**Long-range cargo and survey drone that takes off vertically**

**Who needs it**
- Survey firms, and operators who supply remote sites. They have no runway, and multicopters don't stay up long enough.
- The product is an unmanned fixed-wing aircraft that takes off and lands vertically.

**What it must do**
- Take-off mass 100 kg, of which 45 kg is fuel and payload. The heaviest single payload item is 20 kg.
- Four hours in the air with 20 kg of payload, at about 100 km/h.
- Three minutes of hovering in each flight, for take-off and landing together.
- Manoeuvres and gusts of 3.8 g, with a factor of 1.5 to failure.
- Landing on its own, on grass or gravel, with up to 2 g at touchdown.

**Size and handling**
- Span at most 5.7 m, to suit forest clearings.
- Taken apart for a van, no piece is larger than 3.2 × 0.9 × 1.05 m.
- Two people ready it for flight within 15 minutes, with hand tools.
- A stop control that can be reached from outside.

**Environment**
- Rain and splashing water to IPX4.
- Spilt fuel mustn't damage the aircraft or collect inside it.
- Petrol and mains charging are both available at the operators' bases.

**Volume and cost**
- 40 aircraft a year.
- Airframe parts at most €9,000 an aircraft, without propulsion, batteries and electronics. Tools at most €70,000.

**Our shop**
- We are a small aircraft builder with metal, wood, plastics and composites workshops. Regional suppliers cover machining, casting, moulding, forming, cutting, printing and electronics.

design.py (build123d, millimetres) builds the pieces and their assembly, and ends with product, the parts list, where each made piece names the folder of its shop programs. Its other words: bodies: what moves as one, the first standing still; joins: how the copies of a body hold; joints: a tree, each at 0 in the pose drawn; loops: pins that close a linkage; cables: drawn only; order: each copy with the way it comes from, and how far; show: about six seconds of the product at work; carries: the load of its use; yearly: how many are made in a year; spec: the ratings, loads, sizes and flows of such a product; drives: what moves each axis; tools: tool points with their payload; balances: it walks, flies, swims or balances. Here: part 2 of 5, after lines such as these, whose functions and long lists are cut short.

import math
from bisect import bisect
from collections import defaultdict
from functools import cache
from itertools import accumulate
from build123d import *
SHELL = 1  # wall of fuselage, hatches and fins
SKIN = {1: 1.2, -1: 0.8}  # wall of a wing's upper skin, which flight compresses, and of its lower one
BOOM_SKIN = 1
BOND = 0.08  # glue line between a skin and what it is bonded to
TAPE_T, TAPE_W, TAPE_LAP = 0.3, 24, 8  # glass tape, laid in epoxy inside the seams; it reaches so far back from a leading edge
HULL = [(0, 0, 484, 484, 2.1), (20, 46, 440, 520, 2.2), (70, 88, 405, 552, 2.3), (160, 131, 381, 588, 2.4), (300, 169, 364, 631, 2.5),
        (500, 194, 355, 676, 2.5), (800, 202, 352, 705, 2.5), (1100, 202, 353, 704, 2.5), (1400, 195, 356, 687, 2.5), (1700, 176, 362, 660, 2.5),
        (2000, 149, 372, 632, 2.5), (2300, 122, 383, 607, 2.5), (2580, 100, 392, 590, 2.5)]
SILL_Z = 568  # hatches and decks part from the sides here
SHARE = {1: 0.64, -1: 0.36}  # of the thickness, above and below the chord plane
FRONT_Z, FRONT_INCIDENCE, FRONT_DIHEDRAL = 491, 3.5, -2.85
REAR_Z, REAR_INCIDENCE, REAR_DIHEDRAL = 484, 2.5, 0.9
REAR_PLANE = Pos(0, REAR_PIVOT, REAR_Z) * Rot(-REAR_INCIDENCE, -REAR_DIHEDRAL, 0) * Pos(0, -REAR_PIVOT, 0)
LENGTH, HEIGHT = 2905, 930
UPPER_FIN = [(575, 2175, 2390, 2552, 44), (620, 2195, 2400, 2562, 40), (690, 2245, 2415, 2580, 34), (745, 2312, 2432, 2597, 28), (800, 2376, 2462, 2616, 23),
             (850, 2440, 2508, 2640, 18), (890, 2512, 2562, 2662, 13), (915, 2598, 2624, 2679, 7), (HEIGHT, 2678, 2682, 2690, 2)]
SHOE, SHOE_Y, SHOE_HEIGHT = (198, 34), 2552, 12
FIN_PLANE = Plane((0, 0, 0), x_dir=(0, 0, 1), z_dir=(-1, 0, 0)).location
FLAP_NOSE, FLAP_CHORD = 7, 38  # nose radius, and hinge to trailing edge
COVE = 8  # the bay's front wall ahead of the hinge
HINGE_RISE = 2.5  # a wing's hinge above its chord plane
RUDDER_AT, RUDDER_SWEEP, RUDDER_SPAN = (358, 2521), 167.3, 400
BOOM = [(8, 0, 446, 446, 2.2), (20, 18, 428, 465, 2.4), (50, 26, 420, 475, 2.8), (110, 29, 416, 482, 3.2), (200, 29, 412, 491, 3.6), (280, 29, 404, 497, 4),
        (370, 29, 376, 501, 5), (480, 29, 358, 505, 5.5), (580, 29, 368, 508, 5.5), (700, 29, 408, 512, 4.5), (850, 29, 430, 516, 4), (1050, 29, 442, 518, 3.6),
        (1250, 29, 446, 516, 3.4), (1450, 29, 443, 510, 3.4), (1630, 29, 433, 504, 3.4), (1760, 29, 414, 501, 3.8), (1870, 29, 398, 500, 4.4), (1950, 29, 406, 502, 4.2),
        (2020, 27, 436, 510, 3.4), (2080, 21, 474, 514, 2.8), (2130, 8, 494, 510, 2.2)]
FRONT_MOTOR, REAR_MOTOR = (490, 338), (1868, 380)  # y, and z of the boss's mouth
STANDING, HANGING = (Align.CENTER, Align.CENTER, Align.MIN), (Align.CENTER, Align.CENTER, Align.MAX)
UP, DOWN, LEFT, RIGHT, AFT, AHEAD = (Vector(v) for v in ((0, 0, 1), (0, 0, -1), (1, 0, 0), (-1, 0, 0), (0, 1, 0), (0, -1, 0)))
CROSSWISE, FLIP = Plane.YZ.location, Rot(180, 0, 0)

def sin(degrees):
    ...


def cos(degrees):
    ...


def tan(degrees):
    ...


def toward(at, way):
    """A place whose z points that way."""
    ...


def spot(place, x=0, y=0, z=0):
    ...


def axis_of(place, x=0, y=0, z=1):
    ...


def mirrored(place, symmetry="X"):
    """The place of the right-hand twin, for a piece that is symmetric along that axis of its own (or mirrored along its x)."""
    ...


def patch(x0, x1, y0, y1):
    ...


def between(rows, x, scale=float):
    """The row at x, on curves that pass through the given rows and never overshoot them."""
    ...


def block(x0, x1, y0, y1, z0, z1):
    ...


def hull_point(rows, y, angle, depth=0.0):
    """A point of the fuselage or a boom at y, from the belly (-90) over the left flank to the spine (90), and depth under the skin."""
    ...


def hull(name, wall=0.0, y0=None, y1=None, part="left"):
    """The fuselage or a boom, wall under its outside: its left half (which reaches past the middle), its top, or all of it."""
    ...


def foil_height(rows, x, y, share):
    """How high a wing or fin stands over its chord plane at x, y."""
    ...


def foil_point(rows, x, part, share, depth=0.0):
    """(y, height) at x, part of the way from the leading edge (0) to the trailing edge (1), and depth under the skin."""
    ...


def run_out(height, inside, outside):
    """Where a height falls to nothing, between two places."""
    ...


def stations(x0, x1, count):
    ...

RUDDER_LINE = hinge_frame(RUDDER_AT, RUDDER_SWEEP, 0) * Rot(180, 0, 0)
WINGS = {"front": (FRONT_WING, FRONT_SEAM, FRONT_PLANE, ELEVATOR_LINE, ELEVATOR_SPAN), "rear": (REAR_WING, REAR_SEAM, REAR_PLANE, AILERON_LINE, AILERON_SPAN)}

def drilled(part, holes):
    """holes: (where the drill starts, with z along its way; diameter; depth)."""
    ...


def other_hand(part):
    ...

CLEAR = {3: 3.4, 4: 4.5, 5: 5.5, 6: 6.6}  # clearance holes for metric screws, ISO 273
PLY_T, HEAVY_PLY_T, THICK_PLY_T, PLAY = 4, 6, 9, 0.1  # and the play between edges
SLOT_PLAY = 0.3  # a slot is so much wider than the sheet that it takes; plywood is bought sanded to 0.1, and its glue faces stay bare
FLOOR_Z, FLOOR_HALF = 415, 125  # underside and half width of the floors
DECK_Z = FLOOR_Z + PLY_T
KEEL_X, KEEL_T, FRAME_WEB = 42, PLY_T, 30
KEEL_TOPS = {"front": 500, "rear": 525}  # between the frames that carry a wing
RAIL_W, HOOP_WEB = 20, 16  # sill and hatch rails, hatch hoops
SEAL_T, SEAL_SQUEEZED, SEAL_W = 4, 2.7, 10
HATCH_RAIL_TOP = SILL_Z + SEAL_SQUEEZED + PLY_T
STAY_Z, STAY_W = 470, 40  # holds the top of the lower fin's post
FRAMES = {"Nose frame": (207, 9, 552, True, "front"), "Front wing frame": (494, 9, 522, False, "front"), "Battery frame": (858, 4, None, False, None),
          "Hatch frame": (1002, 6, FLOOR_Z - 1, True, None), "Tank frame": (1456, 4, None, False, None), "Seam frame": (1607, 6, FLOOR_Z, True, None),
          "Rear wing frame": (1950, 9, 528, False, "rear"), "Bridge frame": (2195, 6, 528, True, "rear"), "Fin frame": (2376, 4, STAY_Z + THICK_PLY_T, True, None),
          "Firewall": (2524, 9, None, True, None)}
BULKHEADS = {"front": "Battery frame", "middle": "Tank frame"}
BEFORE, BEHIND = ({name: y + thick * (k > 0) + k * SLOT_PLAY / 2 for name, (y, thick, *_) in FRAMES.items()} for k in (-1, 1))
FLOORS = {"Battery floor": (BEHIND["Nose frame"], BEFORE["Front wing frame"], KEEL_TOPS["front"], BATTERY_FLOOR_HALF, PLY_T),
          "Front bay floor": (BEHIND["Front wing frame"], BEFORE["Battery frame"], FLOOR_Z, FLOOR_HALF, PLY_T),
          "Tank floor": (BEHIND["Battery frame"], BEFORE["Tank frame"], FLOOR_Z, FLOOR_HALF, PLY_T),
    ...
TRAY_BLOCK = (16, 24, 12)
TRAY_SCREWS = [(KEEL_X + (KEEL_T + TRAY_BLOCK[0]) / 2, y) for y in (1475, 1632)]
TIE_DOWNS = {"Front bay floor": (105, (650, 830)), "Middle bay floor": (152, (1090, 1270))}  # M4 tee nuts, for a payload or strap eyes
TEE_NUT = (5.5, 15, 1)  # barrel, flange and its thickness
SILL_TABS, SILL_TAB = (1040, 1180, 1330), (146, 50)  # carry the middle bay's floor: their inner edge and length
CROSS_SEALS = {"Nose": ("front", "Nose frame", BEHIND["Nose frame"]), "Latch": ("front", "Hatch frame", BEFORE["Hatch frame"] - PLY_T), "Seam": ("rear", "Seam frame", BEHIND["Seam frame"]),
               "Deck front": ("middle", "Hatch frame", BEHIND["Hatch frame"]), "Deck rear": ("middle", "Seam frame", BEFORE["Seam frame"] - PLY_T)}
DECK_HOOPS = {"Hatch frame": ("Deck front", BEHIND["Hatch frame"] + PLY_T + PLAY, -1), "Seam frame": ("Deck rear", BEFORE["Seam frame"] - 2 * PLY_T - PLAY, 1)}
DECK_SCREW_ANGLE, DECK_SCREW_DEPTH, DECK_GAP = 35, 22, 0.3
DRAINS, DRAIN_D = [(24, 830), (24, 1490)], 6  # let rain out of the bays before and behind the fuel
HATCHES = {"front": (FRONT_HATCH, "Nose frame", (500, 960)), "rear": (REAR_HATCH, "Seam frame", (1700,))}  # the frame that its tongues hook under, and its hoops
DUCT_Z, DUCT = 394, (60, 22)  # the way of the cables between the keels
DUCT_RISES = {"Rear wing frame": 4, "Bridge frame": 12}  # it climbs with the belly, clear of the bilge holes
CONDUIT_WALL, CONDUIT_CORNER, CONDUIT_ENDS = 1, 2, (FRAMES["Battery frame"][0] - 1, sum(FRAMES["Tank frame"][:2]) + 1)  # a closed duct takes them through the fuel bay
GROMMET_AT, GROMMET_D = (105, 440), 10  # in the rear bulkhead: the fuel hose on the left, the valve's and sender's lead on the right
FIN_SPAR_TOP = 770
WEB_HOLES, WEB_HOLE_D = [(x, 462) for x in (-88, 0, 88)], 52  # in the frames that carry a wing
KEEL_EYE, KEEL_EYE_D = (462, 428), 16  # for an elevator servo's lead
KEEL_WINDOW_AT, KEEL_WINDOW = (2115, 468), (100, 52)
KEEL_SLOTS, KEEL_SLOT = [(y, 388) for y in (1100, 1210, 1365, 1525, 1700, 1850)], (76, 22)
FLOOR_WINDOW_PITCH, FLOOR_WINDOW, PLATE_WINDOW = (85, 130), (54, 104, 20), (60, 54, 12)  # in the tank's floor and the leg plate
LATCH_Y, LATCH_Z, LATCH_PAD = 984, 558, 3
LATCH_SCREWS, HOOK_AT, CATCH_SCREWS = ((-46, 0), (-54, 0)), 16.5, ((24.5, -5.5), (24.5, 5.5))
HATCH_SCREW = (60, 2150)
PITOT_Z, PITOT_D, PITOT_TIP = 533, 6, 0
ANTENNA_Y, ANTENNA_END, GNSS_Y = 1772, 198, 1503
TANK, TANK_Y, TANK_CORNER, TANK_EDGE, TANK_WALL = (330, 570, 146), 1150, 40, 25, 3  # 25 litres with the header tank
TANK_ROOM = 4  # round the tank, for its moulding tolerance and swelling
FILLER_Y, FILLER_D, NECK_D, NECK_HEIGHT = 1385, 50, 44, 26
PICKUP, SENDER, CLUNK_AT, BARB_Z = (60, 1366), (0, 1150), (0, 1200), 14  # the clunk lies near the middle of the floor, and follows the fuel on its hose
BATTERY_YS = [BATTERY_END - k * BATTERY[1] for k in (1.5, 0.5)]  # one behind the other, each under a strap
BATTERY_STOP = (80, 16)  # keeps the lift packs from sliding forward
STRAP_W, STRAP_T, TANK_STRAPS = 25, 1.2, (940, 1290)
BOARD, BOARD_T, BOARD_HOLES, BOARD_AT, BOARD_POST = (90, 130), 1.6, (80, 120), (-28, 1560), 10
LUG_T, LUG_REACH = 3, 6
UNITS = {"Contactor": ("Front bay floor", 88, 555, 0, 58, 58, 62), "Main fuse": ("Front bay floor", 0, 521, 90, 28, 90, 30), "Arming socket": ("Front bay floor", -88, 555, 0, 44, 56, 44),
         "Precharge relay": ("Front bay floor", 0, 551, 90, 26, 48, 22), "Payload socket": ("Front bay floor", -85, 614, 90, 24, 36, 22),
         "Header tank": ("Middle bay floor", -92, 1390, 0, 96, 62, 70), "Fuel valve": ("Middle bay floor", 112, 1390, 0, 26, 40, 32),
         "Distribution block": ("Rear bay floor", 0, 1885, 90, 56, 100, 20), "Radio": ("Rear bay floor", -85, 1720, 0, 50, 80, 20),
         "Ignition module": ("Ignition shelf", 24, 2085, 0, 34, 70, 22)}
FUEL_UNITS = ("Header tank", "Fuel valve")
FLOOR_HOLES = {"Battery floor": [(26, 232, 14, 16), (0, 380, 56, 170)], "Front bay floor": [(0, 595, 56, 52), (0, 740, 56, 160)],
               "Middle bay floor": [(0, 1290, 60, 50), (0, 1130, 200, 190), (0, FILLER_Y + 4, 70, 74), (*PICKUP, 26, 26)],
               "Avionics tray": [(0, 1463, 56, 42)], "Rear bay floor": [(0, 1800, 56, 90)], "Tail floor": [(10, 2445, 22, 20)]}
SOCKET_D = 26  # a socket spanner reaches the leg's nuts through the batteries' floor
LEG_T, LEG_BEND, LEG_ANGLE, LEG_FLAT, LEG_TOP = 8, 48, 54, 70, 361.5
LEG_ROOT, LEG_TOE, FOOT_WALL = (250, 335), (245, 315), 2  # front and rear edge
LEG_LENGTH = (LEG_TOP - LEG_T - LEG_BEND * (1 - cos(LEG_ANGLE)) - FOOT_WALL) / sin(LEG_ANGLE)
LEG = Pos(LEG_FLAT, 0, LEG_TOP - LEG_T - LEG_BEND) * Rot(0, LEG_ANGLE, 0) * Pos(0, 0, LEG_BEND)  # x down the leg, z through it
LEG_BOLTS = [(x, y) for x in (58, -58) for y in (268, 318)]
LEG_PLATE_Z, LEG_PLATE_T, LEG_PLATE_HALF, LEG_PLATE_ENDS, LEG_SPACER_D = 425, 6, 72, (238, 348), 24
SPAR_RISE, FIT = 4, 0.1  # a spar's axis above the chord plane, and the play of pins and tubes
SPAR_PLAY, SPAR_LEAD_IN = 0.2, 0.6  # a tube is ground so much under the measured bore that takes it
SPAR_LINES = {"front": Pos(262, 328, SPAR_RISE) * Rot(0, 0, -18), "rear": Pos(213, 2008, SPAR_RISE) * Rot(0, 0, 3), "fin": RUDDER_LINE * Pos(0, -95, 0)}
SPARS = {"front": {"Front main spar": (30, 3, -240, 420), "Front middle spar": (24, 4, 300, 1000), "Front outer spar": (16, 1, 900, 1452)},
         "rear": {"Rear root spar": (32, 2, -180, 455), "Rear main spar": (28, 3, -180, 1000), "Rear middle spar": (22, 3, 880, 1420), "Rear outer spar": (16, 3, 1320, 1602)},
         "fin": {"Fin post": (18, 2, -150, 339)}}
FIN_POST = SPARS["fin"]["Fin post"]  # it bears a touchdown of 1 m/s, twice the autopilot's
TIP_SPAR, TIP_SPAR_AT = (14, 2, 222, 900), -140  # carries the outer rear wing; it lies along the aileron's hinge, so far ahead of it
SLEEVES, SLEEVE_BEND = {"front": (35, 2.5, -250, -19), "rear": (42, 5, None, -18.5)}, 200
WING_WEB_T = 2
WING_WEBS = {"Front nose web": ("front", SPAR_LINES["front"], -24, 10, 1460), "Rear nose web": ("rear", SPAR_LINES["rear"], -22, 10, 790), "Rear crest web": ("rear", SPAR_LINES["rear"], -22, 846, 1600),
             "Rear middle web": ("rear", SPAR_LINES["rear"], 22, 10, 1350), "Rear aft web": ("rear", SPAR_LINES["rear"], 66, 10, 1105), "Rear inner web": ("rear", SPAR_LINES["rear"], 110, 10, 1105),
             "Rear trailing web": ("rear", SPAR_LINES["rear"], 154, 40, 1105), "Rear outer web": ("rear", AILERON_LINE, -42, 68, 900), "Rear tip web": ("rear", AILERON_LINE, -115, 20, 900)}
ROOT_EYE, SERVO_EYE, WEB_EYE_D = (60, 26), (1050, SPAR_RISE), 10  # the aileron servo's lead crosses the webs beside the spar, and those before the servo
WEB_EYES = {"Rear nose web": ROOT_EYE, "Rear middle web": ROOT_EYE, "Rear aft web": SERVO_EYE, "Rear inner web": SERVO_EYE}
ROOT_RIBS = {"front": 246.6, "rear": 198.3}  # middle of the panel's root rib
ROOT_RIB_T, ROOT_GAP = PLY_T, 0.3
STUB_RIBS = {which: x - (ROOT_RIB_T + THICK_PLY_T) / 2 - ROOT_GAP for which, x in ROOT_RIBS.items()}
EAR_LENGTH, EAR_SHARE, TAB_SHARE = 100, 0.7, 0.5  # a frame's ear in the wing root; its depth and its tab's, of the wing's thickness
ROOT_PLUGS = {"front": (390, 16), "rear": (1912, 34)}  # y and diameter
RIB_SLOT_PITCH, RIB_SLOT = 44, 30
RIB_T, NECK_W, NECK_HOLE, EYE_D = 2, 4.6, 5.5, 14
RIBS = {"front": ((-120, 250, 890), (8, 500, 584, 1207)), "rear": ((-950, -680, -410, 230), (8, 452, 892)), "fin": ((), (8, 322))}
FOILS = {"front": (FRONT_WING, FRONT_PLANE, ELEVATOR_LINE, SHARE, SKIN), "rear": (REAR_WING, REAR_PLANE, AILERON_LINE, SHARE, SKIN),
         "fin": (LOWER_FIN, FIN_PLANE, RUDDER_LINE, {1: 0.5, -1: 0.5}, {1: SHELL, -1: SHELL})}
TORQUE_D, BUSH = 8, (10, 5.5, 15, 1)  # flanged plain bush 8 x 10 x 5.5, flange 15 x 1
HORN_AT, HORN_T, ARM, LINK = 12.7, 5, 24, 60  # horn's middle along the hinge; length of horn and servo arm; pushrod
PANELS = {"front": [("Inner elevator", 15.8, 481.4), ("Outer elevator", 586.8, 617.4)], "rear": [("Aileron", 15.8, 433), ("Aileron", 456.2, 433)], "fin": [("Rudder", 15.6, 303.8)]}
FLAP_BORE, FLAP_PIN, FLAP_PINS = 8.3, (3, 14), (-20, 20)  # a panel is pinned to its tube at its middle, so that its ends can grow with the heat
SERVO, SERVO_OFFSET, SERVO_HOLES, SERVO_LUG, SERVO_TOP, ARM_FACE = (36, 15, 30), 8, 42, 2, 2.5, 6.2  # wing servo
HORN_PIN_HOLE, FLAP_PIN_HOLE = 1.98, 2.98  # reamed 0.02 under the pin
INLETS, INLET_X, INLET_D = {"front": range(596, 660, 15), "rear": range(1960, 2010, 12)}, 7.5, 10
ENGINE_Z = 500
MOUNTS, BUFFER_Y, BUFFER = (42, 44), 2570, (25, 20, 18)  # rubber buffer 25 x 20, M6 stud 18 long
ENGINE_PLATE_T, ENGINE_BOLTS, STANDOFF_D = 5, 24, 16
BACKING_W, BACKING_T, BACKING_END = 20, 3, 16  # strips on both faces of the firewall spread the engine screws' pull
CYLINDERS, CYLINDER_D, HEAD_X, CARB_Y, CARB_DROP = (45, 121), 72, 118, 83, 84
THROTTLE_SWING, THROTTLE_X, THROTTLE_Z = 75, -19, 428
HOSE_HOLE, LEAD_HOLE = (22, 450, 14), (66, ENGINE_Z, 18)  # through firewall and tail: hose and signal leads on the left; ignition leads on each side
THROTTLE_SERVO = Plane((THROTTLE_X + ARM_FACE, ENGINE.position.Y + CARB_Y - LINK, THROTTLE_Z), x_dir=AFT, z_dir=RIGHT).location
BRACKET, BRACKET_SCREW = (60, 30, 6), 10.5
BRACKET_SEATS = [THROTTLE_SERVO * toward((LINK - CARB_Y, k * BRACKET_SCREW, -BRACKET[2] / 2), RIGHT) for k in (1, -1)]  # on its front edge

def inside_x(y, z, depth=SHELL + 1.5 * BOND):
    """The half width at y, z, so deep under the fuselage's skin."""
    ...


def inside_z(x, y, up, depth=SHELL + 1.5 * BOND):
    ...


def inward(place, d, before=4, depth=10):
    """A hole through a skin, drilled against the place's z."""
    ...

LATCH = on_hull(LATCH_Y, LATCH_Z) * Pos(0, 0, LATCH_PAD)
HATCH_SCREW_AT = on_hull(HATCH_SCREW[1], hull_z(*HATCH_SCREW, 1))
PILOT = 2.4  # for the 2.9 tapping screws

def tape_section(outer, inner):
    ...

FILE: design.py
def seam_tape(rows, wall, up, y0, y1):
    """Laps both halves of the fuselage or a boom, inside the spine (up 1) or the belly (-1)."""
    wires = []
    for y in stations(y0, y1, 30):
        angles = [up * run_out(lambda a: hull_point(rows, y, up * a, wall).X - x, 0, 90) for x in (TAPE_W / 2, TAPE_W / 4, 0)]
        sides = ([hull_point(rows, y, a, wall + depth) for a in angles] for depth in (BOND / 2, BOND / 2 + TAPE_T))
        wires.append(tape_section(*([*half, *(Vector(-p.X, p.Y, p.Z) for p in half[-2::-1])] for half in sides)))
    return drilled(Solid.make_loft(wires), [])


def edge_tape(which):
    """Laps both skins inside a wing's leading edge, from the root's fairing to the last rib."""
    rows, _, _, line, span = WINGS[which]
    wires = []
    for x in stations(ROOT_RIBS[which] + 50, spot(line, span, -COVE).X - 50, 40):
        outer = []
        for side, share in SHARE.items():
            point = lambda part: foil_point(rows, x, part, share, SKIN[side] + BOND)
            first, last = run_out(lambda p: point(p)[1] - 0.8, 0.45, 0), run_out(lambda p: between(rows, x)[0] + TAPE_LAP - point(p)[0], 0, 0.45)
            points = [point(first + (last - first) * k / 4) for k in range(5)][::-side]
            outer += [Vector(x, y, side * h) for y, h in points]
        inner = [p - out * TAPE_T for p, out in zip(outer, (Vector(0, (b - a).Z, (a - b).Y).normalized() for a, b in zip(outer[:1] + outer, outer[1:] + outer[-1:])))]
        wires.append(tape_section(outer, inner))
    return drilled(Solid.make_loft(wires), [])


@cache
def make_belly_tape():
    return seam_tape(HULL, SHELL, -1, BEHIND["Nose frame"], ANTENNA_Y - 20)


@cache
def make_boom_spine_tape():
    return seam_tape(BOOM, BOOM_SKIN, 1, FRONT_MOTOR[0] + 30, REAR_MOTOR[0] - 30)


@cache
def make_boom_belly_tape():
    return seam_tape(BOOM, BOOM_SKIN, -1, INLETS["front"][-1] + 20, REAR_MOTOR[0] - 100)


@cache
def make_left_front_edge_tape():
    return edge_tape("front")


@cache
def make_right_front_edge_tape():
    return other_hand(make_left_front_edge_tape())


@cache
def make_left_rear_edge_tape():
    return edge_tape("rear")


@cache
def make_right_rear_edge_tape():
    return other_hand(make_left_rear_edge_tape())


# ---------------------------------------------------------------- the fuselage's skeleton
def hull_section(y, thick, depth=SHELL + 1.5 * BOND):
    """What fits in the fuselage from y to y + thick, in x and z."""
    middle = Vector(0, sum(between(HULL, y)[1:3]) / 2)
    points = [min((Vector(p.X - 0.1, p.Z) for p in (hull_point(HULL, at, angle, depth) for at in (y, y + thick))), key=lambda p: (p - middle).length) for angle in range(-90, 91, 6)]
    with BuildSketch() as section:
        with BuildLine():
            Spline((0, points[0].Y), *points[1:-1], (0, points[-1].Y))
            mirror(about=Plane.YZ)
        make_face()
    return section.sketch


def lap_z(name):
    """Where a frame and the keels are halved into each other."""
    return round((inside_z(KEEL_X, FRAMES[name][0], -1) + FLOOR_Z) / 2)


def rail_edge(name):
    """The inner edge of the sill rail where it passes a frame."""
    y, thick, *_ = FRAMES[name]
    return min(inside_x(at, SILL_Z) for at in (y, y + thick)) - RAIL_W


def ear(name):
    """Where a frame meets its stub rib: y and height in the wing's plane, and the wing's thickness there."""
    y, thick, *_, which = FRAMES[name]
    rows, _, plane, *_ = WINGS[which]
    along, deep = y + thick / 2, foil_height(rows, STUB_RIBS[which], y + thick / 2, 1)
    rise = deep * (SHARE[1] - 0.5)
    for _ in range(3):
        along += y + thick / 2 - spot(plane, STUB_RIBS[which], along, rise).Y
    return along, rise, round(deep)


def tank_section(grow=0.0):
    with BuildSketch() as section:
        with Locations((0, DECK_Z + TANK[2] / 2)):
            RectangleRounded(TANK[0] + 2 * grow, TANK[2] + 2 * grow, TANK_CORNER + grow)
    return section.sketch


def frame_opening(name):
    y, thick, sole, *_ = FRAMES[name]
    with BuildSketch() as opening:
        add(hull_section(y, thick, FRAME_WEB))
        if name == "Hatch frame":  # the tank and its floor pass through
            add(tank_section(TANK_ROOM))
        add(patch(-300, 300, sole, HEIGHT), mode=Mode.INTERSECT)
        if name in (hatch[1] for hatch in HATCHES.values()):  # ledges over the hatch's tongues
            reach = rail_edge(name) - 10
            add([patch(k * (reach - 22), k * 300, HATCH_RAIL_TOP + PLAY, HEIGHT) for k in (1, -1)], mode=Mode.SUBTRACT)
            add(patch(-reach, reach, FRAMES["Nose frame"][2], HATCH_RAIL_TOP + PLAY))
    return opening.sketch


def deck_screws(name):
    """x and z of the screws that pass a frame into the middle deck."""
    at = hull_point(HULL, FRAMES[name][0], DECK_SCREW_ANGLE, DECK_SCREW_DEPTH)
    return [(k * round(at.X), round(at.Z)) for k in (1, -1)]


def frame(name):
    y, thick, sole, closed_top, wing = FRAMES[name]
    with BuildPart() as piece:
        with BuildSketch():
            add(hull_section(y, thick))
            if sole:
                add(frame_opening(name), mode=Mode.SUBTRACT)
            if not closed_top:
                add(patch(-300, 300, SILL_Z if name in BULKHEADS.values() else SILL_Z - HEAVY_PLY_T - SLOT_PLAY / 2, HEIGHT), mode=Mode.SUBTRACT)
            for k in (1, -1):
                add(patch(k * (KEEL_X - (KEEL_T + SLOT_PLAY) / 2), k * (KEEL_X + (KEEL_T + SLOT_PLAY) / 2), 300, lap_z(name)), mode=Mode.SUBTRACT)
                add(patch(k * (rail_edge(name) - PLAY), k * 300, SILL_Z - HEAVY_PLY_T - SLOT_PLAY / 2, SILL_Z + SLOT_PLAY / 2), mode=Mode.SUBTRACT)
            with Locations((0, DUCT_Z + DUCT_RISES.get(name, 0))):
                if CONDUIT_ENDS[0] < y < CONDUIT_ENDS[1]:
                    RectangleRounded(*(size + 2 * PLAY for size in DUCT), CONDUIT_CORNER, mode=Mode.SUBTRACT)
                elif FRAMES["Nose frame"][0] < y < FRAMES["Fin frame"][0]:
                    SlotOverall(*DUCT, mode=Mode.SUBTRACT)
            if name in DECK_HOOPS:
                with Locations(*deck_screws(name)):
                    Circle(CLEAR[4] / 2, mode=Mode.SUBTRACT)
            if name == "Tank frame":
                with Locations((0, GROMMET_AT[1])), GridLocations(2 * GROMMET_AT[0], 0, 2, 1):
                    Circle(GROMMET_D / 2, mode=Mode.SUBTRACT)
            if wing:  # ears reach into the wing roots, and end in tabs
                along, rise, deep = ear(name)
                at = spot(WINGS[wing][2], STUB_RIBS[wing], along, rise)
                root = min(foil_height(WINGS[wing][0], STUB_RIBS[wing] - EAR_LENGTH, along, 1), 1.7 * deep)
                for k in (1, -1):
                    with Locations(Pos(k * at.X, at.Z) * Rot(0, 0, 90 + k * ((FRONT_DIHEDRAL if wing == "front" else REAR_DIHEDRAL) - 90))):
                        Rectangle(THICK_PLY_T, round(TAB_SHARE * deep))
                        ends = [(-THICK_PLY_T / 2, 0, deep), (-EAR_LENGTH, k * (root - deep) * (SHARE[1] - 0.5), root)]
                        Polygon(*((x, middle + side * EAR_SHARE * depth / 2) for side in (1, -1) for x, middle, depth in ends[::side]), align=None)
                with Locations(*WEB_HOLES):
                    Circle(WEB_HOLE_D / 2, mode=Mode.SUBTRACT)
            if FRAMES["Nose frame"][0] < y < ANTENNA_Y:  # room for the belly's tape
                add(patch(-TAPE_W / 2 - 1, TAPE_W / 2 + 1, 300, max(inside_z(TAPE_W / 2, at, -1) for at in (y, y + thick)) + TAPE_T + PLAY), mode=Mode.SUBTRACT)
            if name not in BULKHEADS.values():  # lets the bilge run to the drains
                with Locations((0, inside_z(0, y, -1))):
                    Circle(DRAIN_D, mode=Mode.SUBTRACT)
            if name in ("Fin frame", "Firewall"):
                with Locations((0, STAY_Z + THICK_PLY_T / 2)):
                    Rectangle(STAY_W + PLAY, THICK_PLY_T + SLOT_PLAY, mode=Mode.SUBTRACT)
            if name == "Nose frame":
                with Locations((0, PITOT_Z)):
                    Circle(PITOT_D / 2, mode=Mode.SUBTRACT)
            if name == "Fin frame":  # it runs on upward as the upper fin's spar
                heights = [SILL_Z + 10 + (FIN_SPAR_TOP - SILL_Z - 10) * k / 6 for k in range(7)]
                edge = [(foil_height(UPPER_FIN, z, y, 0.5) - SHELL - 0.3, z) for z in heights]
                with BuildLine():
                    Spline(*edge)
                    Polyline(edge[0], (0, heights[0]), (0, FIN_SPAR_TOP), edge[-1])
                spar = make_face()
                mirror(spar, Plane.YZ)
            if name == "Firewall":
                with Locations((0, ENGINE_Z)), GridLocations(2 * MOUNTS[0], 2 * MOUNTS[1], 2, 2):
                    Circle(CLEAR[6] / 2, mode=Mode.SUBTRACT)
                for k, (x, z, d) in ((1, HOSE_HOLE), (1, LEAD_HOLE), (-1, LEAD_HOLE)):
                    with Locations((k * x, z)):
                        Circle(d / 2, mode=Mode.SUBTRACT)
        extrude(amount=thick / 2, both=True)
    return piece.part


@cache
def make_nose_frame():
    return frame("Nose frame")


@cache
def make_front_wing_frame():
    return frame("Front wing frame")


@cache
def make_battery_frame():
    return frame("Battery frame")


@cache
def make_hatch_frame():
    return frame("Hatch frame")


@cache
def make_tank_frame():
    return frame("Tank frame")


@cache
def make_seam_frame():
    return frame("Seam frame")


@cache
def make_rear_wing_frame():
    return frame("Rear wing frame")


@cache
def make_bridge_frame():
    return frame("Bridge frame")


@cache
def make_fin_frame():
    return frame("Fin frame")


@cache
def make_firewall():
    return frame("Firewall")


def sleeve_at(which, x):
    """Where a wing's spar crosses the plane at x, and the direction that it has there."""
    line = WINGS[which][2] * SPAR_LINES[which]
    way = axis_of(line, 1, 0, 0)
    return line.position + way * ((x - line.position.X) / way.X), way


def slanted_hole(d, thick, slant):
    """The outline that lets a round bar pass a plate at a slant."""
    with BuildSketch() as hole:
        if abs(slant) < 5:
            Circle((d / cos(slant) + thick * abs(tan(slant)) + FIT) / 2)
        else:
            SlotOverall(d / cos(slant) + thick * abs(tan(slant)) + FIT, d + FIT)
    return hole.sketch


@cache
def make_keel():
    start, end = FRAMES["Nose frame"][0], sum(FRAMES["Firewall"][:2])
    with BuildPart() as keel:
        with BuildSketch():
            belly = [(y, inside_z(KEEL_X + KEEL_T / 2 + 0.1, y, -1)) for y in stations(start, end, 40)]
            with BuildLine():
                Spline(*belly)
                Polyline(belly[0], (start, FLOOR_Z), (end, FLOOR_Z), belly[-1])
            make_face()
            for which, top in KEEL_TOPS.items():
                first, second = (row for row in FRAMES.values() if row[4] == which)
                add(patch(first[0] + first[1] + SLOT_PLAY / 2, second[0] - SLOT_PLAY / 2, FLOOR_Z - 1, top))
                at, way = sleeve_at(which, KEEL_X)
                seat = slanted_hole(SLEEVES[which][0], KEEL_T, math.degrees(math.acos(way.X)))
                if which == "front":
                    add(seat.moved(Pos(at.Y, at.Z) * Rot(0, 0, math.degrees(math.atan(way.Z / way.Y)))), mode=Mode.SUBTRACT)
                else:  # the bent sleeve is laid in from above
                    SlotCenterPoint((at.Y, top), (at.Y, at.Z), 2 * seat.edge().radius, mode=Mode.SUBTRACT)
            with Locations(KEEL_EYE):
                Circle(KEEL_EYE_D / 2, mode=Mode.SUBTRACT)
            with Locations(KEEL_WINDOW_AT):
                SlotOverall(*KEEL_WINDOW, mode=Mode.SUBTRACT)
            for name, (y, thick, *_) in FRAMES.items():
                add(patch(y - SLOT_PLAY / 2, y + thick + SLOT_PLAY / 2, lap_z(name), FLOOR_Z), mode=Mode.SUBTRACT)
            add(patch(LEG_PLATE_ENDS[0] - PLAY, LEG_PLATE_ENDS[1] + PLAY, LEG_PLATE_Z - SLOT_PLAY, LEG_PLATE_Z + LEG_PLATE_T), mode=Mode.SUBTRACT)
            with Locations(*((y, FLOOR_Z) for y in TANK_STRAPS), *((y, KEEL_TOPS["front"]) for y in BATTERY_YS)):
                Rectangle(STRAP_W + 2, 2 * STRAP_T + 1, mode=Mode.SUBTRACT)
            with Locations(*KEEL_SLOTS):
                SlotOverall(*KEEL_SLOT, mode=Mode.SUBTRACT)
        extrude(amount=KEEL_T / 2, both=True)
    return keel.part


def strip(y0, y1, z, inset, width):
    """A band that follows the left flank at that height."""
    edge = [(inside_x(y, z) - inset, y) for y in stations(y0, y1, 8 + round((y1 - y0) / 60))]
    with BuildSketch() as band:
        with BuildLine():
            Spline(*edge)
            Spline(*((x - width, y) for x, y in edge))
            for x, y in (edge[0], edge[-1]):
                Line((x, y), (x - width, y))
        make_face()
    return band.sketch


@cache
def make_sill_rail():
    with BuildPart() as rail:
        with BuildSketch():
            add(strip(FRAMES["Nose frame"][0], sum(FRAMES["Firewall"][:2]), SILL_Z, 0, RAIL_W))
            add([patch(SILL_TAB[0], inside_x(y, SILL_Z) - RAIL_W / 2, y - SILL_TAB[1] / 2, y + SILL_TAB[1] / 2) for y in SILL_TABS])
        extrude(amount=HEAVY_PLY_T / 2, both=True)
    return rail.part


@cache
def make_conduit():
    with BuildPart() as conduit:
        with BuildSketch():
            RectangleRounded(*DUCT, CONDUIT_CORNER)
            RectangleRounded(*(size - 2 * CONDUIT_WALL for size in DUCT), CONDUIT_CORNER - CONDUIT_WALL, mode=Mode.SUBTRACT)
        extrude(amount=CONDUIT_ENDS[1] - CONDUIT_ENDS[0])
    return conduit.part


def hatch_run(which):
    if which == "middle":
        return DECK_HOOPS["Hatch frame"][1], DECK_HOOPS["Seam frame"][1] + PLY_T
    (_, end), name, _ = HATCHES[which]
    return sum(FRAMES[name][:2]) + 0.5, end - 25


def hatch_rail(which):
    name, (start, end) = HATCHES[which][1], hatch_run(which)
    reach = rail_edge(name) - 11
    with BuildPart() as rail:
        with BuildSketch():
            add(strip(start, end, HATCH_RAIL_TOP, 0, RAIL_W))
            Polygon((reach - 14, start - 8), (reach, start - 8), (reach, start), (inside_x(start, HATCH_RAIL_TOP) - 8, start), (inside_x(start + 50, HATCH_RAIL_TOP) - 8, start + 50),
                    (reach - 14, start + 16), align=None)  # the tongue
        extrude(amount=PLY_T / 2, both=True)
    return rail.part


def hatch_seal(which):
    with BuildPart() as seal:
        extrude(strip(*hatch_run(which), HATCH_RAIL_TOP, 1, SEAL_W), SEAL_T / 2, both=True)
    return seal.part

def hatch_hoop(y, outer=SHELL + 1.5 * BOND, inner=HOOP_WEB, foot=HATCH_RAIL_TOP, screws=()):
    """An arch under the hatch's skin, between two depths."""
    with BuildPart() as hoop:
        with BuildSketch():
            add(hull_section(y, PLY_T, outer))
            add(hull_section(y, PLY_T, inner), mode=Mode.SUBTRACT)
            add(patch(-300, 300, foot, HEIGHT), mode=Mode.INTERSECT)
            if screws:
                with Locations(*screws):
                    Circle(CLEAR[4] / 2, mode=Mode.SUBTRACT)
        extrude(amount=PLY_T / 2, both=True)
    return hoop.part


def cross_seal(name):
    return hatch_hoop(CROSS_SEALS[name][2], inner=SHELL + SEAL_T)


def seal_ledge(name):
    hatch, frame_name, y = CROSS_SEALS[name]
    screws = deck_screws(frame_name) if hatch == "middle" else ()
    return hatch_hoop(y, SHELL + SEAL_SQUEEZED + PLAY, FRAME_WEB if screws else HOOP_WEB, HATCH_RAIL_TOP + 1, screws)


def deck_hoop(name):
    return hatch_hoop(DECK_HOOPS[name][1], inner=FRAME_WEB, screws=deck_screws(name))


def hatch_wall(which):
    """Closes the fuel bay above a bulkhead; it stands on the hatch's rails, and reaches down between them."""
    y = FRAMES[BULKHEADS[which]][0]
    half = inside_x(y + PLY_T, HATCH_RAIL_TOP) - RAIL_W - SLOT_PLAY
    with BuildPart() as wall:
        with BuildSketch():
            add(hull_section(y, PLY_T))
            add(patch(-300, 300, HATCH_RAIL_TOP, HEIGHT), mode=Mode.INTERSECT)
            add(patch(-half, half, HATCH_RAIL_TOP - PLY_T, HATCH_RAIL_TOP + 1))
        extrude(amount=PLY_T / 2, both=True)
    return wall.part


def wall_seal(which):
    with BuildPart() as seal:
        Box(2 * (inside_x(FRAMES[BULKHEADS[which]][0] + SEAL_W, HATCH_RAIL_TOP) - 1 - SEAL_W), SEAL_W, SEAL_T)
    return seal.part


@cache
def make_middle_hatch_rail():
    with BuildPart() as rail:
        extrude(strip(*hatch_run("middle"), HATCH_RAIL_TOP, 0, RAIL_W), PLY_T / 2, both=True)
    return rail.part


@cache
def make_middle_hatch_seal():
    return hatch_seal("middle")


@cache
def make_front_wall():
    return hatch_wall("front")


@cache
def make_middle_wall():
    return hatch_wall("middle")


@cache
def make_front_wall_seal():
    return wall_seal("front")


@cache
def make_middle_wall_seal():
    return wall_seal("middle")


@cache
def make_deck_front_hoop():
    return deck_hoop("Hatch frame")


@cache
def make_deck_rear_hoop():
    return deck_hoop("Seam frame")


@cache
def make_deck_front_ledge():
    return seal_ledge("Deck front")


@cache
def make_deck_rear_ledge():
    return seal_ledge("Deck rear")


@cache
def make_deck_front_seal():
    return cross_seal("Deck front")


@cache
def make_deck_rear_seal():
    return cross_seal("Deck rear")


@cache
def make_nose_seal():
    return cross_seal("Nose")


@cache
def make_nose_ledge():
    return seal_ledge("Nose")


@cache
def make_latch_seal():
    return cross_seal("Latch")


@cache
def make_latch_ledge():
    return seal_ledge("Latch")


@cache
def make_seam_seal():
    return cross_seal("Seam")


@cache
def make_seam_ledge():
    return seal_ledge("Seam")


@cache
def make_front_hatch_rail():
    return hatch_rail("front")


@cache
def make_rear_hatch_rail():
    return hatch_rail("rear")


@cache
def make_front_hatch_seal():
    return hatch_seal("front")


@cache
def make_rear_hatch_seal():
    return hatch_seal("rear")


@cache
def make_front_hoop():
    return hatch_hoop(HATCHES["front"][2][0])


@cache
def make_latch_hoop():
    return hatch_hoop(HATCHES["front"][2][1])


@cache
def make_rear_hoop():
    return hatch_hoop(HATCHES["rear"][2][0])


@cache
def make_hatch_bridge():
    """Takes the rear hatch's screws."""
    x, y = HATCH_SCREW
    with BuildPart() as bridge:
        add(block(-x - 14, x + 14, y - 12, FRAMES["Bridge frame"][0], 590, 640))
        add(block(-x + 14, x - 14, y - 12, y + 30, 590, 607), mode=Mode.SUBTRACT)
        add(hull("fuselage", SHELL + 2 * PLAY, y - 50, y + 80, "top"), mode=Mode.INTERSECT)
        with Locations(HATCH_SCREW_AT, mirrored(HATCH_SCREW_AT)):
            Cylinder(5 / 2, 10, align=HANGING, mode=Mode.SUBTRACT)  # for an M4 insert
    return bridge.part


def latch_pad(x0, x1, screws):
    """A flat seat on the flank."""
    with BuildPart() as pad:
        with BuildSketch():
            with Locations(((x0 + x1) / 2, 0)):
                RectangleRounded(x1 - x0, 22, 3)
            with Locations(*screws):
                Circle(PILOT / 2, mode=Mode.SUBTRACT)
        extrude(amount=-14)
        add(hull("fuselage", -BOND, LATCH_Y - 60, LATCH_Y + 60, "all").moved(LATCH.inverse()), mode=Mode.SUBTRACT)
    return pad.part


@cache
def make_left_latch_pad():
    return latch_pad(-60, 4, LATCH_SCREWS)


@cache
def make_left_catch_pad():
    return latch_pad(HOOK_AT - 3, HOOK_AT + 14, CATCH_SCREWS)


def unit_places(name):
    _, x, y, turn, *_ = UNITS[name]
    return [Pos(k * x, y, FLOORS[UNITS[name][0]][2] + PLY_T) * Rot(0, 0, turn) for k in ((1, -1) if name == "Ignition module" else (1,))]


def lug_holes(name):
    return [Pos(0, k * (UNITS[name][5] / 2 + LUG_REACH)) for k in (1, -1)]


def post_hole(z):
    """Where the lower fin's post passes a thick plate that lies on z."""
    line = FIN_PLANE * SPAR_LINES["fin"]
    way = axis_of(line, 1, 0, 0)
    return slanted_hole(FIN_POST[0], THICK_PLY_T, 180 - RUDDER_SWEEP).moved(Pos(0, line.position.Y + way.Y * (z + THICK_PLY_T / 2 - line.position.Z) / way.Z) * Rot(0, 0, 90))


def tee_nuts(name):
    """x and y of a floor's tee nuts. Over the tank there is no room for a nut, so the units there have them too."""
    x, rows = TIE_DOWNS.get(name, (0, ()))
    lugs = [tuple(spot(unit_places(unit)[0] * lug))[:2] for unit in FUEL_UNITS if UNITS[unit][0] == name for lug in lug_holes(unit)]
    return [*((k * x, y) for k in (1, -1) for y in rows), *lugs]


def floor(name):
    y0, y1, z, half, thick = FLOORS[name]
    with BuildPart() as piece:
        with BuildSketch():
            with Locations((0, (y0 + y1) / 2)):
                RectangleRounded(2 * min(half, round(inside_x(y1, z) - 3)), y1 - y0, 5)
            for x, y, width, length in FLOOR_HOLES.get(name, ()):
                with Locations((x, y)):
                    RectangleRounded(width, length, 6, mode=Mode.SUBTRACT)
            for unit in (unit for unit, row in UNITS.items() if row[0] == name):
                with Locations(*(tuple(spot(place * lug))[:2] for place in unit_places(unit) for lug in lug_holes(unit))):
                    Circle(CLEAR[4] / 2, mode=Mode.SUBTRACT)
            if name in TIE_DOWNS:
                with Locations(*tee_nuts(name)):
                    Circle(TEE_NUT[0] / 2, mode=Mode.SUBTRACT)
            if name == "Battery floor":
                with Locations(*LEG_BOLTS):
                    Circle(SOCKET_D / 2, mode=Mode.SUBTRACT)
            if name == "Tank floor":
                with Locations((0, TANK_Y)), GridLocations(*FLOOR_WINDOW_PITCH, 3, 4):
                    RectangleRounded(*FLOOR_WINDOW, mode=Mode.SUBTRACT)
            if name == "Avionics tray":
                with Locations(BOARD_AT), GridLocations(*BOARD_HOLES, 2, 2):
                    Circle(CLEAR[3] / 2, mode=Mode.SUBTRACT)
                with Locations(*((k * x, y) for k in (1, -1) for x, y in TRAY_SCREWS)):
                    Circle(CLEAR[4] / 2, mode=Mode.SUBTRACT)
            if name == "Tail floor":
                add(post_hole(z), mode=Mode.SUBTRACT)
        extrude(amount=thick)
    return piece.part


@cache
def make_post_stay():
    with BuildPart() as stay:
        with BuildSketch():
            add(patch(-STAY_W / 2, STAY_W / 2, FRAMES["Fin frame"][0], sum(FRAMES["Firewall"][:2])))
            add(post_hole(STAY_Z), mode=Mode.SUBTRACT)
        extrude(amount=THICK_PLY_T)
    return stay.part


@cache
def make_battery_stop():
    with BuildPart() as stop:
        with BuildSketch():
            RectangleRounded(*BATTERY_STOP, 3)
        extrude(amount=THICK_PLY_T)
    return stop.part


@cache
def make_tray_block():
    with BuildPart() as piece:
        Box(*TRAY_BLOCK, align=HANGING)
        Hole(5 / 2)  # for an M4 insert
    return piece.part


@cache
def make_front_bay_floor():
    return floor("Front bay floor")


@cache
def make_battery_floor():
    return floor("Battery floor")


@cache
def make_tank_floor():
    return floor("Tank floor")


@cache
def make_middle_bay_floor():
    return floor("Middle bay floor")


@cache
def make_avionics_tray():
    return floor("Avionics tray")


@cache
def make_rear_bay_floor():
    return floor("Rear bay floor")


@cache
def make_ignition_shelf():
    return floor("Ignition shelf")


@cache
def make_tail_floor():
    return floor("Tail floor")


# ---------------------------------------------------------------- legs, tank, engine mount
LEG_HOLES = [inward(Pos(x, y, LEG_TOP), CLEAR[6], 1, LEG_T + 5) for x, y in LEG_BOLTS]


@cache
def make_leg_bow():
    with BuildPart() as bow:
        add(block(0, LEG_FLAT, *LEG_ROOT, LEG_TOP - LEG_T, LEG_TOP))
        revolve(bow.faces().sort_by(Axis.X)[-1], Axis((LEG_FLAT, 0, LEG_TOP - LEG_T - LEG_BEND), AFT), LEG_ANGLE)
        with BuildSketch(Plane(LEG)):
            Polygon((0, LEG_ROOT[0]), (LEG_LENGTH, LEG_TOE[0]), (LEG_LENGTH, LEG_TOE[1]), (0, LEG_ROOT[1]), align=None)
        extrude(amount=LEG_T)
        mirror(about=Plane.YZ)
    return drilled(bow.part, LEG_HOLES)


@cache
def make_leg_plate():
    with BuildPart() as plate:
        with BuildSketch():
            with Locations((0, sum(LEG_PLATE_ENDS) / 2)):
                RectangleRounded(2 * LEG_PLATE_HALF, LEG_PLATE_ENDS[1] - LEG_PLATE_ENDS[0], 8)
                RectangleRounded(*PLATE_WINDOW, mode=Mode.SUBTRACT)
            with Locations(*LEG_BOLTS):
                Circle(CLEAR[6] / 2, mode=Mode.SUBTRACT)
        extrude(amount=LEG_PLATE_T)
    return plate.part


LEG_SPACER = (LEG_SPACER_D, LEG_PLATE_Z - LEG_TOP, CLEAR[6], 0.4)  # diameter, length, bore, chamfer
STANDOFF = (STANDOFF_D, BUFFER_Y - sum(FRAMES["Firewall"][:2]) - BACKING_T, 6, 0.4)  # tapped M6 from both ends


def spacer(d, length, bore, edge):
    with BuildPart() as piece:
        Cylinder(d / 2, length, align=STANDING)
        chamfer(piece.edges().filter_by(GeomType.CIRCLE), edge)
        Hole(bore / 2)
    return piece.part


@cache
def make_leg_spacer():
    return spacer(*LEG_SPACER)


@cache
def make_backing_strip():
    with BuildPart() as backing:
        with BuildSketch():
            RectangleRounded(BACKING_W, 2 * (MOUNTS[1] + BACKING_END), 4)
            with GridLocations(0, 2 * MOUNTS[1], 1, 2):
                Circle(CLEAR[6] / 2, mode=Mode.SUBTRACT)
        extrude(amount=BACKING_T)
    return backing.part


@cache
def make_engine_standoff():
    return spacer(*STANDOFF)


@cache
def make_fin_shoe():
    """The third foot; it takes the fin's post, and fills the bay under the rudder."""
    d, _, _, end = FIN_POST
    with BuildPart() as shoe:
        with BuildSketch():
            with Locations((0, SHOE_Y)):
                SlotOverall(*SHOE, rotation=90)
        extrude(amount=SHOE_HEIGHT)
        chamfer(shoe.edges().group_by(Axis.Z)[0], 3)
        extrude(flap_outline().moved(FIN_PLANE * RUDDER_LINE * Pos(RIBS["fin"][1][-1] + 5.5, 0, 0) * CROSSWISE), 34)
        with Locations(FIN_PLANE * SPAR_LINES["fin"] * Pos(end, 0, 0) * CROSSWISE):
            Cylinder((d + FIT) / 2, 30, align=HANGING, mode=Mode.SUBTRACT)
        with Locations((0, SHOE_Y, SHOE_HEIGHT)):
            Hole(DRAIN_D / 2, SHOE_HEIGHT)
    return shoe.part


def tank_form(wall=0.0):
    with BuildPart() as form:
        with BuildSketch(Plane.XZ):
            RectangleRounded(TANK[0] - 2 * wall, TANK[2] - 2 * wall, TANK_CORNER - wall)
        extrude(amount=TANK[1] / 2 - wall, both=True)
        fillet(form.edges().group_by(Axis.Y)[0] + form.edges().group_by(Axis.Y)[-1], TANK_EDGE - wall)
        with Locations((0, FILLER_Y - TANK_Y)):
            Cylinder(NECK_D / 2 - wall, TANK[2] / 2 + NECK_HEIGHT - wall, align=STANDING)
        if not wall:
            return form.part
        fillet(form.edges().filter_by(GeomType.CIRCLE).filter_by(lambda e: abs(e.radius - NECK_D / 2 + wall) < 0.01).sort_by(Axis.Z)[0], wall)
    return form.part


TANK_HOLES = [(toward((0, FILLER_Y - TANK_Y, TANK[2] / 2 + NECK_HEIGHT + 2), DOWN), NECK_D - 4 * TANK_WALL, 10),
              *((toward((x, y - TANK_Y, TANK[2] / 2 + 2), DOWN), 12, 10) for x, y in (PICKUP, SENDER))]


@cache
def make_tank():
    with BuildPart() as tank:
        add(tank_form())
        add(tank_form(TANK_WALL), mode=Mode.SUBTRACT)
    return drilled(tank.part, TANK_HOLES)


def cross_plate(corner, width, middle, thick, tab, holes):
    """Four arms from a middle to the corners, and a tab (x, y, width, length); holes: (places, diameter)."""
    with BuildPart() as plate:
        with BuildSketch() as outline:
            for k in (1, -1):
                SlotCenterToCenter(2 * math.hypot(*corner), width, rotation=k * math.degrees(math.atan2(corner[1], corner[0])))
            Rectangle(*middle)
            fillet([v for v in outline.vertices() if math.hypot(v.X, v.Y) < math.hypot(*corner) - 1], 4)
            with Locations(tab[:2]):
                RectangleRounded(*tab[2:], 4)
            for places, d in holes:
                with Locations(*places):
                    Circle(d / 2, mode=Mode.SUBTRACT)
        extrude(amount=thick)
    return plate.part


def corners(x, y):
    return [(i * x, j * y) for i in (1, -1) for j in (1, -1)]


@cache
def make_engine_plate():
    seats = [(seat.position.X, seat.position.Z - ENGINE_Z) for seat in BRACKET_SEATS]
    drop = ENGINE_Z - THROTTLE_Z + BRACKET[1] / 2 + 2
    return cross_plate(MOUNTS, 24, (2 * ENGINE_BOLTS + 8,) * 2, ENGINE_PLATE_T, (seats[0][0], -drop / 2, 14, drop),
                       [(corners(*MOUNTS), CLEAR[6]), (corners(ENGINE_BOLTS, ENGINE_BOLTS), CLEAR[6]), ([(0, 0)], 20), (seats, CLEAR[3])])


def servo_window(tapped):
    """The cut-out for a servo whose output is at the origin, with M3 holes or open notches for its two screws."""
    with BuildSketch() as window:
        with Locations((SERVO_OFFSET, 0)):
            Rectangle(SERVO[0] + 0.4, SERVO[1] + 0.4)
            if tapped:
                with GridLocations(SERVO_HOLES, 0, 2, 1):
                    Circle(3 / 2)
            else:
                SlotCenterToCenter(SERVO_HOLES, CLEAR[3])
    return window.sketch


BRACKET_HOLES = [inward(THROTTLE_SERVO.inverse() * seat, 3, 0, 9) for seat in BRACKET_SEATS]  # M3


@cache
def make_throttle_bracket():
    with BuildPart() as bracket:
        with BuildSketch():
            with Locations((LINK - CARB_Y + BRACKET[0] / 2, 0)):
                RectangleRounded(*BRACKET[:2], 1)
            add(servo_window(tapped=True), mode=Mode.SUBTRACT)
        extrude(amount=-BRACKET[2])
    return drilled(bracket.part, BRACKET_HOLES)


# ---------------------------------------------------------------- spars, ribs and control surfaces
def tube(d, wall, start, end, mitre=0):
    with BuildPart() as piece:
        with BuildSketch(Plane.XY.offset(start)):
            Circle(d / 2)
            Circle(d / 2 - wall, mode=Mode.SUBTRACT)
        extrude(amount=end - start + d)
        split(bisect_by=Plane((0, 0, end), z_dir=(tan(mitre), 0, -1)))
    return piece.part


def carbon_tube(d, wall, start, end):
    with BuildPart() as piece:
        with Locations((0, 0, start)):
            Cylinder((d - SPAR_PLAY) / 2, end - start, align=STANDING)
            chamfer(piece.edges().filter_by(GeomType.CIRCLE), SPAR_LEAD_IN)
            Hole(d / 2 - wall)
    return piece.part


def sleeve_tube(which):
    return *SLEEVES[which], sweep_of(which)


def sleeve_legs():
    """The rear sleeve: its place, with the origin where the two spars' lines meet; each leg's length, and its angle to x."""
    (corner, way), line = sleeve_at("rear", 0), REAR_PLANE * SPAR_LINES["rear"]
    place = Plane(corner, x_dir=LEFT, z_dir=LEFT.cross(way)).location
    return place, (spot(line, SLEEVES["rear"][3]) - corner).length, way.get_angle(LEFT)


HORN_HOLES = [(toward((EYE_D / 2 + 1, 0, 0), RIGHT), HORN_PIN_HOLE, EYE_D + 4)]  # for the cross pin


def flap_holes(length, start=0):
    return [(toward((0, FLAP_NOSE + 1, start + length / 2 + z), AHEAD), FLAP_PIN_HOLE, 2 * FLAP_NOSE + 5) for z in FLAP_PINS]


def torque_holes(which):
    return [(toward((EYE_D / 2 + 1, 0, HORN_AT), RIGHT), 2, EYE_D + 4), *(hole for _, start, length in PANELS[which] for hole in flap_holes(length, start))]


def torque_stock(which):
    first, *_, last = RIBS[which][1]
    return TORQUE_D, 1, first - 4, last + 4


def torque_tube(which):
    return drilled(tube(*torque_stock(which)), torque_holes(which))


@cache
def make_front_main_spar():
    return carbon_tube(*SPARS["front"]["Front main spar"])


@cache
def make_front_middle_spar():
    return carbon_tube(*SPARS["front"]["Front middle spar"])


@cache
def make_front_outer_spar():
    return carbon_tube(*SPARS["front"]["Front outer spar"])


@cache
def make_rear_root_spar():
    return carbon_tube(*SPARS["rear"]["Rear root spar"])


@cache
def make_rear_main_spar():
    return carbon_tube(*SPARS["rear"]["Rear main spar"])


@cache
def make_rear_middle_spar():
    return carbon_tube(*SPARS["rear"]["Rear middle spar"])


@cache
def make_rear_outer_spar():
    return carbon_tube(*SPARS["rear"]["Rear outer spar"])


@cache
def make_tip_spar():
    return carbon_tube(*TIP_SPAR)


@cache
def make_fin_post():
    return tube(*FIN_POST)


@cache
def make_front_sleeve():
    return tube(*sleeve_tube("front"))


@cache
def make_rear_sleeve():
    (d, wall, *_), (_, leg, angle) = SLEEVES["rear"], sleeve_legs()
    with BuildPart() as sleeve:
        with BuildLine():
            path = FilletPolyline((-leg * cos(angle), leg * sin(angle)), (0, 0), (leg * cos(angle), leg * sin(angle)), radius=SLEEVE_BEND)
        with BuildSketch(Plane(path @ 0, z_dir=path % 0)):
            Circle(d / 2)
            Circle(d / 2 - wall, mode=Mode.SUBTRACT)
        sweep(path=path)
    return sleeve.part


@cache
def make_front_torque_tube():
    return torque_tube("front")


@cache
def make_rear_torque_tube():
    return torque_tube("rear")


@cache
def make_fin_torque_tube():
    return torque_tube("fin")


def section_line(which, frame, s, side, u0=None, u1=None, count=16):
    """The inside of one skin where the plane at s along that frame cuts it, from u0 to u1 (aft along the frame's y)."""
    rows, _, _, shares, walls = FOILS[which]
    along, back = axis_of(frame, 1, 0, 0), frame.inverse()
    reach = frame.position.dot(along) + s

    def point(part):
        x = frame.position.X + s * along.X
        for _ in range(14 if x < 500 and which == "front" else 6):
            y, z = foil_point(rows, x, part, shares[side], walls[side] + BOND)
            x += 0.8 * ((reach - y * along.Y) / along.X - x)
        return spot(back, x, y, side * z * axis_of(frame).Z)

    first = run_out(lambda p: point(p).Y - u0, 0.9, 0) if u0 else 0.08 if which == "fin" else 0.2  # a wing's rib leaves room for the tape
    last = run_out(lambda p: u1 - point(p).Y, 0.1, 1) if u1 else run_out(lambda p: side * (point(p).Z + frame.position.Z) - 1, 0.5, 1)
    return [Vector(p.Y, p.Z) for p in (point(first + (last - first) * k / count) for k in range(count + 1))]


def spar_in(which, frame, s):
    """Where the spar crosses the plane at s along that frame, and its diameter there."""
    line = frame.inverse() * SPAR_LINES[which]
    way = axis_of(line, 1, 0, 0)
    run = (s - line.position.X) / way.X
    at = line.position + way * run
    return Vector(at.Y, at.Z), max((d for d, _, start, end in SPARS[which].values() if start < run < end), default=0)


def middle_of(over, under, u):
    """The height of a section's middle at u, and its depth."""
    high, low = (between([tuple(p)[:2] for p in line], u)[0] for line in (over, under))
    return (high + low) / 2, high - low


@cache
def rib_lines(which, s):
    in_bay = s > 0
    return [section_line(which, FOILS[which][2], s + RIB_T / 2, side, None, -30 if in_bay else None) for side in (1, -1)]


def has_tip_spar(which, s):
    return which == "rear" and TIP_SPAR[2] < s < TIP_SPAR[3]


def web_crossings(name):
    """Where a web and a rib are halved into each other: {the rib's station: (along the web, aft along the rib)}."""
    which, line, aft, start, end = WING_WEBS[name]
    web = FOILS[which][2].inverse() * line * Pos(0, aft)
    runs = {s: (s - web.position.X) / axis_of(web, 1, 0, 0).X for s in sum(RIBS[which], ())}
    return {s: (run, spot(web, run).Y) for s, run in runs.items() if start < run < end}


def web_slots(which, s):
    return [web_crossings(name)[s][1] for name, row in WING_WEBS.items() if row[0] == which and s in web_crossings(name)]


def wing_web(name):
    """x along the web, y up from the chord plane."""
    which, line, aft, start, end = WING_WEBS[name]

    def inside(run, side):
        heights = []
        for x, y, _ in (spot(line, run, aft + k * WING_WEB_T / 2) for k in (1, -1)):
            here, outward, behind = (foil_height(WINGS[which][0], x + i, y + j, SHARE[side]) for i, j in ((0, 0), (0.1, 0), (0, 0.1)))
            heights.append(here - (SKIN[side] + 1.5 * BOND) * math.hypot(1, (outward - here) / 0.1, (behind - here) / 0.1))
        return run, side * min(heights)

    over, under = ([inside(run, side) for run in stations(start, end, 60)] for side in (1, -1))
    with BuildPart() as web:
        with BuildSketch():
            with BuildLine():
                Spline(*over)
                Spline(*under)
                Line(over[0], under[0])
                Line(over[-1], under[-1])
            make_face()
            for run, _ in web_crossings(name).values():
                add(patch(run - (RIB_T + SLOT_PLAY) / 2, run + (RIB_T + SLOT_PLAY) / 2, -50, SPAR_RISE), mode=Mode.SUBTRACT)
            if name in WEB_EYES:
                with Locations(WEB_EYES[name]):
                    Circle(WEB_EYE_D / 2, mode=Mode.SUBTRACT)
        extrude(amount=WING_WEB_T / 2, both=True)
    return web.part


@cache
def make_front_nose_web():
    return wing_web("Front nose web")


@cache
def make_rear_nose_web():
    return wing_web("Rear nose web")


@cache
def make_rear_crest_web():
    return wing_web("Rear crest web")


@cache
def make_rear_middle_web():
    return wing_web("Rear middle web")


@cache
def make_rear_aft_web():
    return wing_web("Rear aft web")


@cache
def make_rear_inner_web():
    return wing_web("Rear inner web")


@cache
def make_rear_trailing_web():
    return wing_web("Rear trailing web")


@cache
def make_rear_outer_web():
    return wing_web("Rear outer web")


@cache
def make_rear_tip_web():
    return wing_web("Rear tip web")


def rib_holes(which, s):
    """Lightening holes, which also let the cables through: (u, height, length, depth)."""
    (over, under), (spar, d) = rib_lines(which, s), spar_in(which, FOILS[which][2], s)
    end = min(over[-1].X, under[-1].X, -LINK - 22 if RIBS[which][1][0] == s else 1000)
    places = [u for u in (spar.X + RIB_SLOT_PITCH * k for k in range(-6, 7) if k) if over[0].X + 19 < u < end - 16 and not has_tip_spar(which, s)]
    return [(u, middle_of(over, under, u)[0], RIB_SLOT, depth) for u in places if (depth := min(round(min(middle_of(over, under, u + k)[1] for k in (-10, 10))) - 8, 28)) >= 8]


def rib(which, s):
    (over, under), (spar, d), hinged = rib_lines(which, s), spar_in(which, FOILS[which][2], s), RIBS[which][1]
    with BuildPart() as piece:
        with BuildSketch():
            with BuildLine():
                Spline(*over)
                Spline(*under)
                Line(over[0], under[0])
                Polyline(over[-1], *[(-14, NECK_W / 2), (-14, -NECK_W / 2)] * (s > 0), under[-1])
            make_face()
            if s in hinged:
                add(patch(-15, 0, -NECK_W / 2, NECK_W / 2))
                Circle(EYE_D / 2)
                Circle(BUSH[0] / 2, mode=Mode.SUBTRACT)
            if s == hinged[0]:
                with Locations((-LINK, 0)):
                    add(servo_window(tapped=False), mode=Mode.SUBTRACT)
            if d:
                with Locations(spar):
                    Circle(d / 2 + FIT * (which == "fin"), mode=Mode.SUBTRACT)
            if has_tip_spar(which, s):
                with Locations((TIP_SPAR_AT, 0)):
                    Circle(TIP_SPAR[0] / 2, mode=Mode.SUBTRACT)
            for u in web_slots(which, s):
                add(patch(u - (WING_WEB_T + SLOT_PLAY) / 2, u + (WING_WEB_T + SLOT_PLAY) / 2, SPAR_RISE - HINGE_RISE, 80), mode=Mode.SUBTRACT)
            for u, v, length, depth in rib_holes(which, s):
                with Locations((u, v)):
                    SlotOverall(length, depth, mode=Mode.SUBTRACT)
        extrude(amount=RIB_T / 2, both=True)
    return piece.part


def rib_name(which, s):
    return f"{which.capitalize()} rib {sorted(sum(RIBS[which], ())).index(s) + 1}"


@cache
def make_front_rib_1():
    return rib("front", RIBS["front"][0][0])


@cache
def make_front_rib_2():
    return rib("front", RIBS["front"][1][0])


@cache
def make_front_rib_3():
    return rib("front", RIBS["front"][0][1])


@cache
def make_front_rib_4():
    return rib("front", RIBS["front"][1][1])


@cache
def make_front_rib_5():
    return rib("front", RIBS["front"][1][2])


@cache
def make_front_rib_6():
    return rib("front", RIBS["front"][0][2])


@cache
def make_front_rib_7():
    return rib("front", RIBS["front"][1][3])


@cache
def make_rear_rib_1():
    return rib("rear", RIBS["rear"][0][0])


@cache
def make_rear_rib_2():
    return rib("rear", RIBS["rear"][0][1])


@cache
def make_rear_rib_3():
    return rib("rear", RIBS["rear"][0][2])


@cache
def make_rear_rib_4():
    return rib("rear", RIBS["rear"][1][0])


@cache
def make_rear_rib_5():
    return rib("rear", RIBS["rear"][0][3])


@cache
def make_rear_rib_6():
    return rib("rear", RIBS["rear"][1][1])


@cache
def make_rear_rib_7():
    return rib("rear", RIBS["rear"][1][2])


@cache
def make_fin_rib_1():
    return rib("fin", RIBS["fin"][1][0])


@cache
def make_fin_rib_2():
    return rib("fin", RIBS["fin"][1][1])


def sweep_of(which):
    return SPAR_LINES[which].orientation.Z


def along_spar(which, x, y, h):
    """A frame like the spar's, through a point of the wing."""
    return Pos(x, y, h) * Rot(0, 0, sweep_of(which))

def root_plug_at(which):
    return along_spar(which, ROOT_RIBS[which] - (ROOT_RIB_T + ROOT_GAP) / 2, ROOT_PLUGS[which][0], SPAR_RISE + 2)
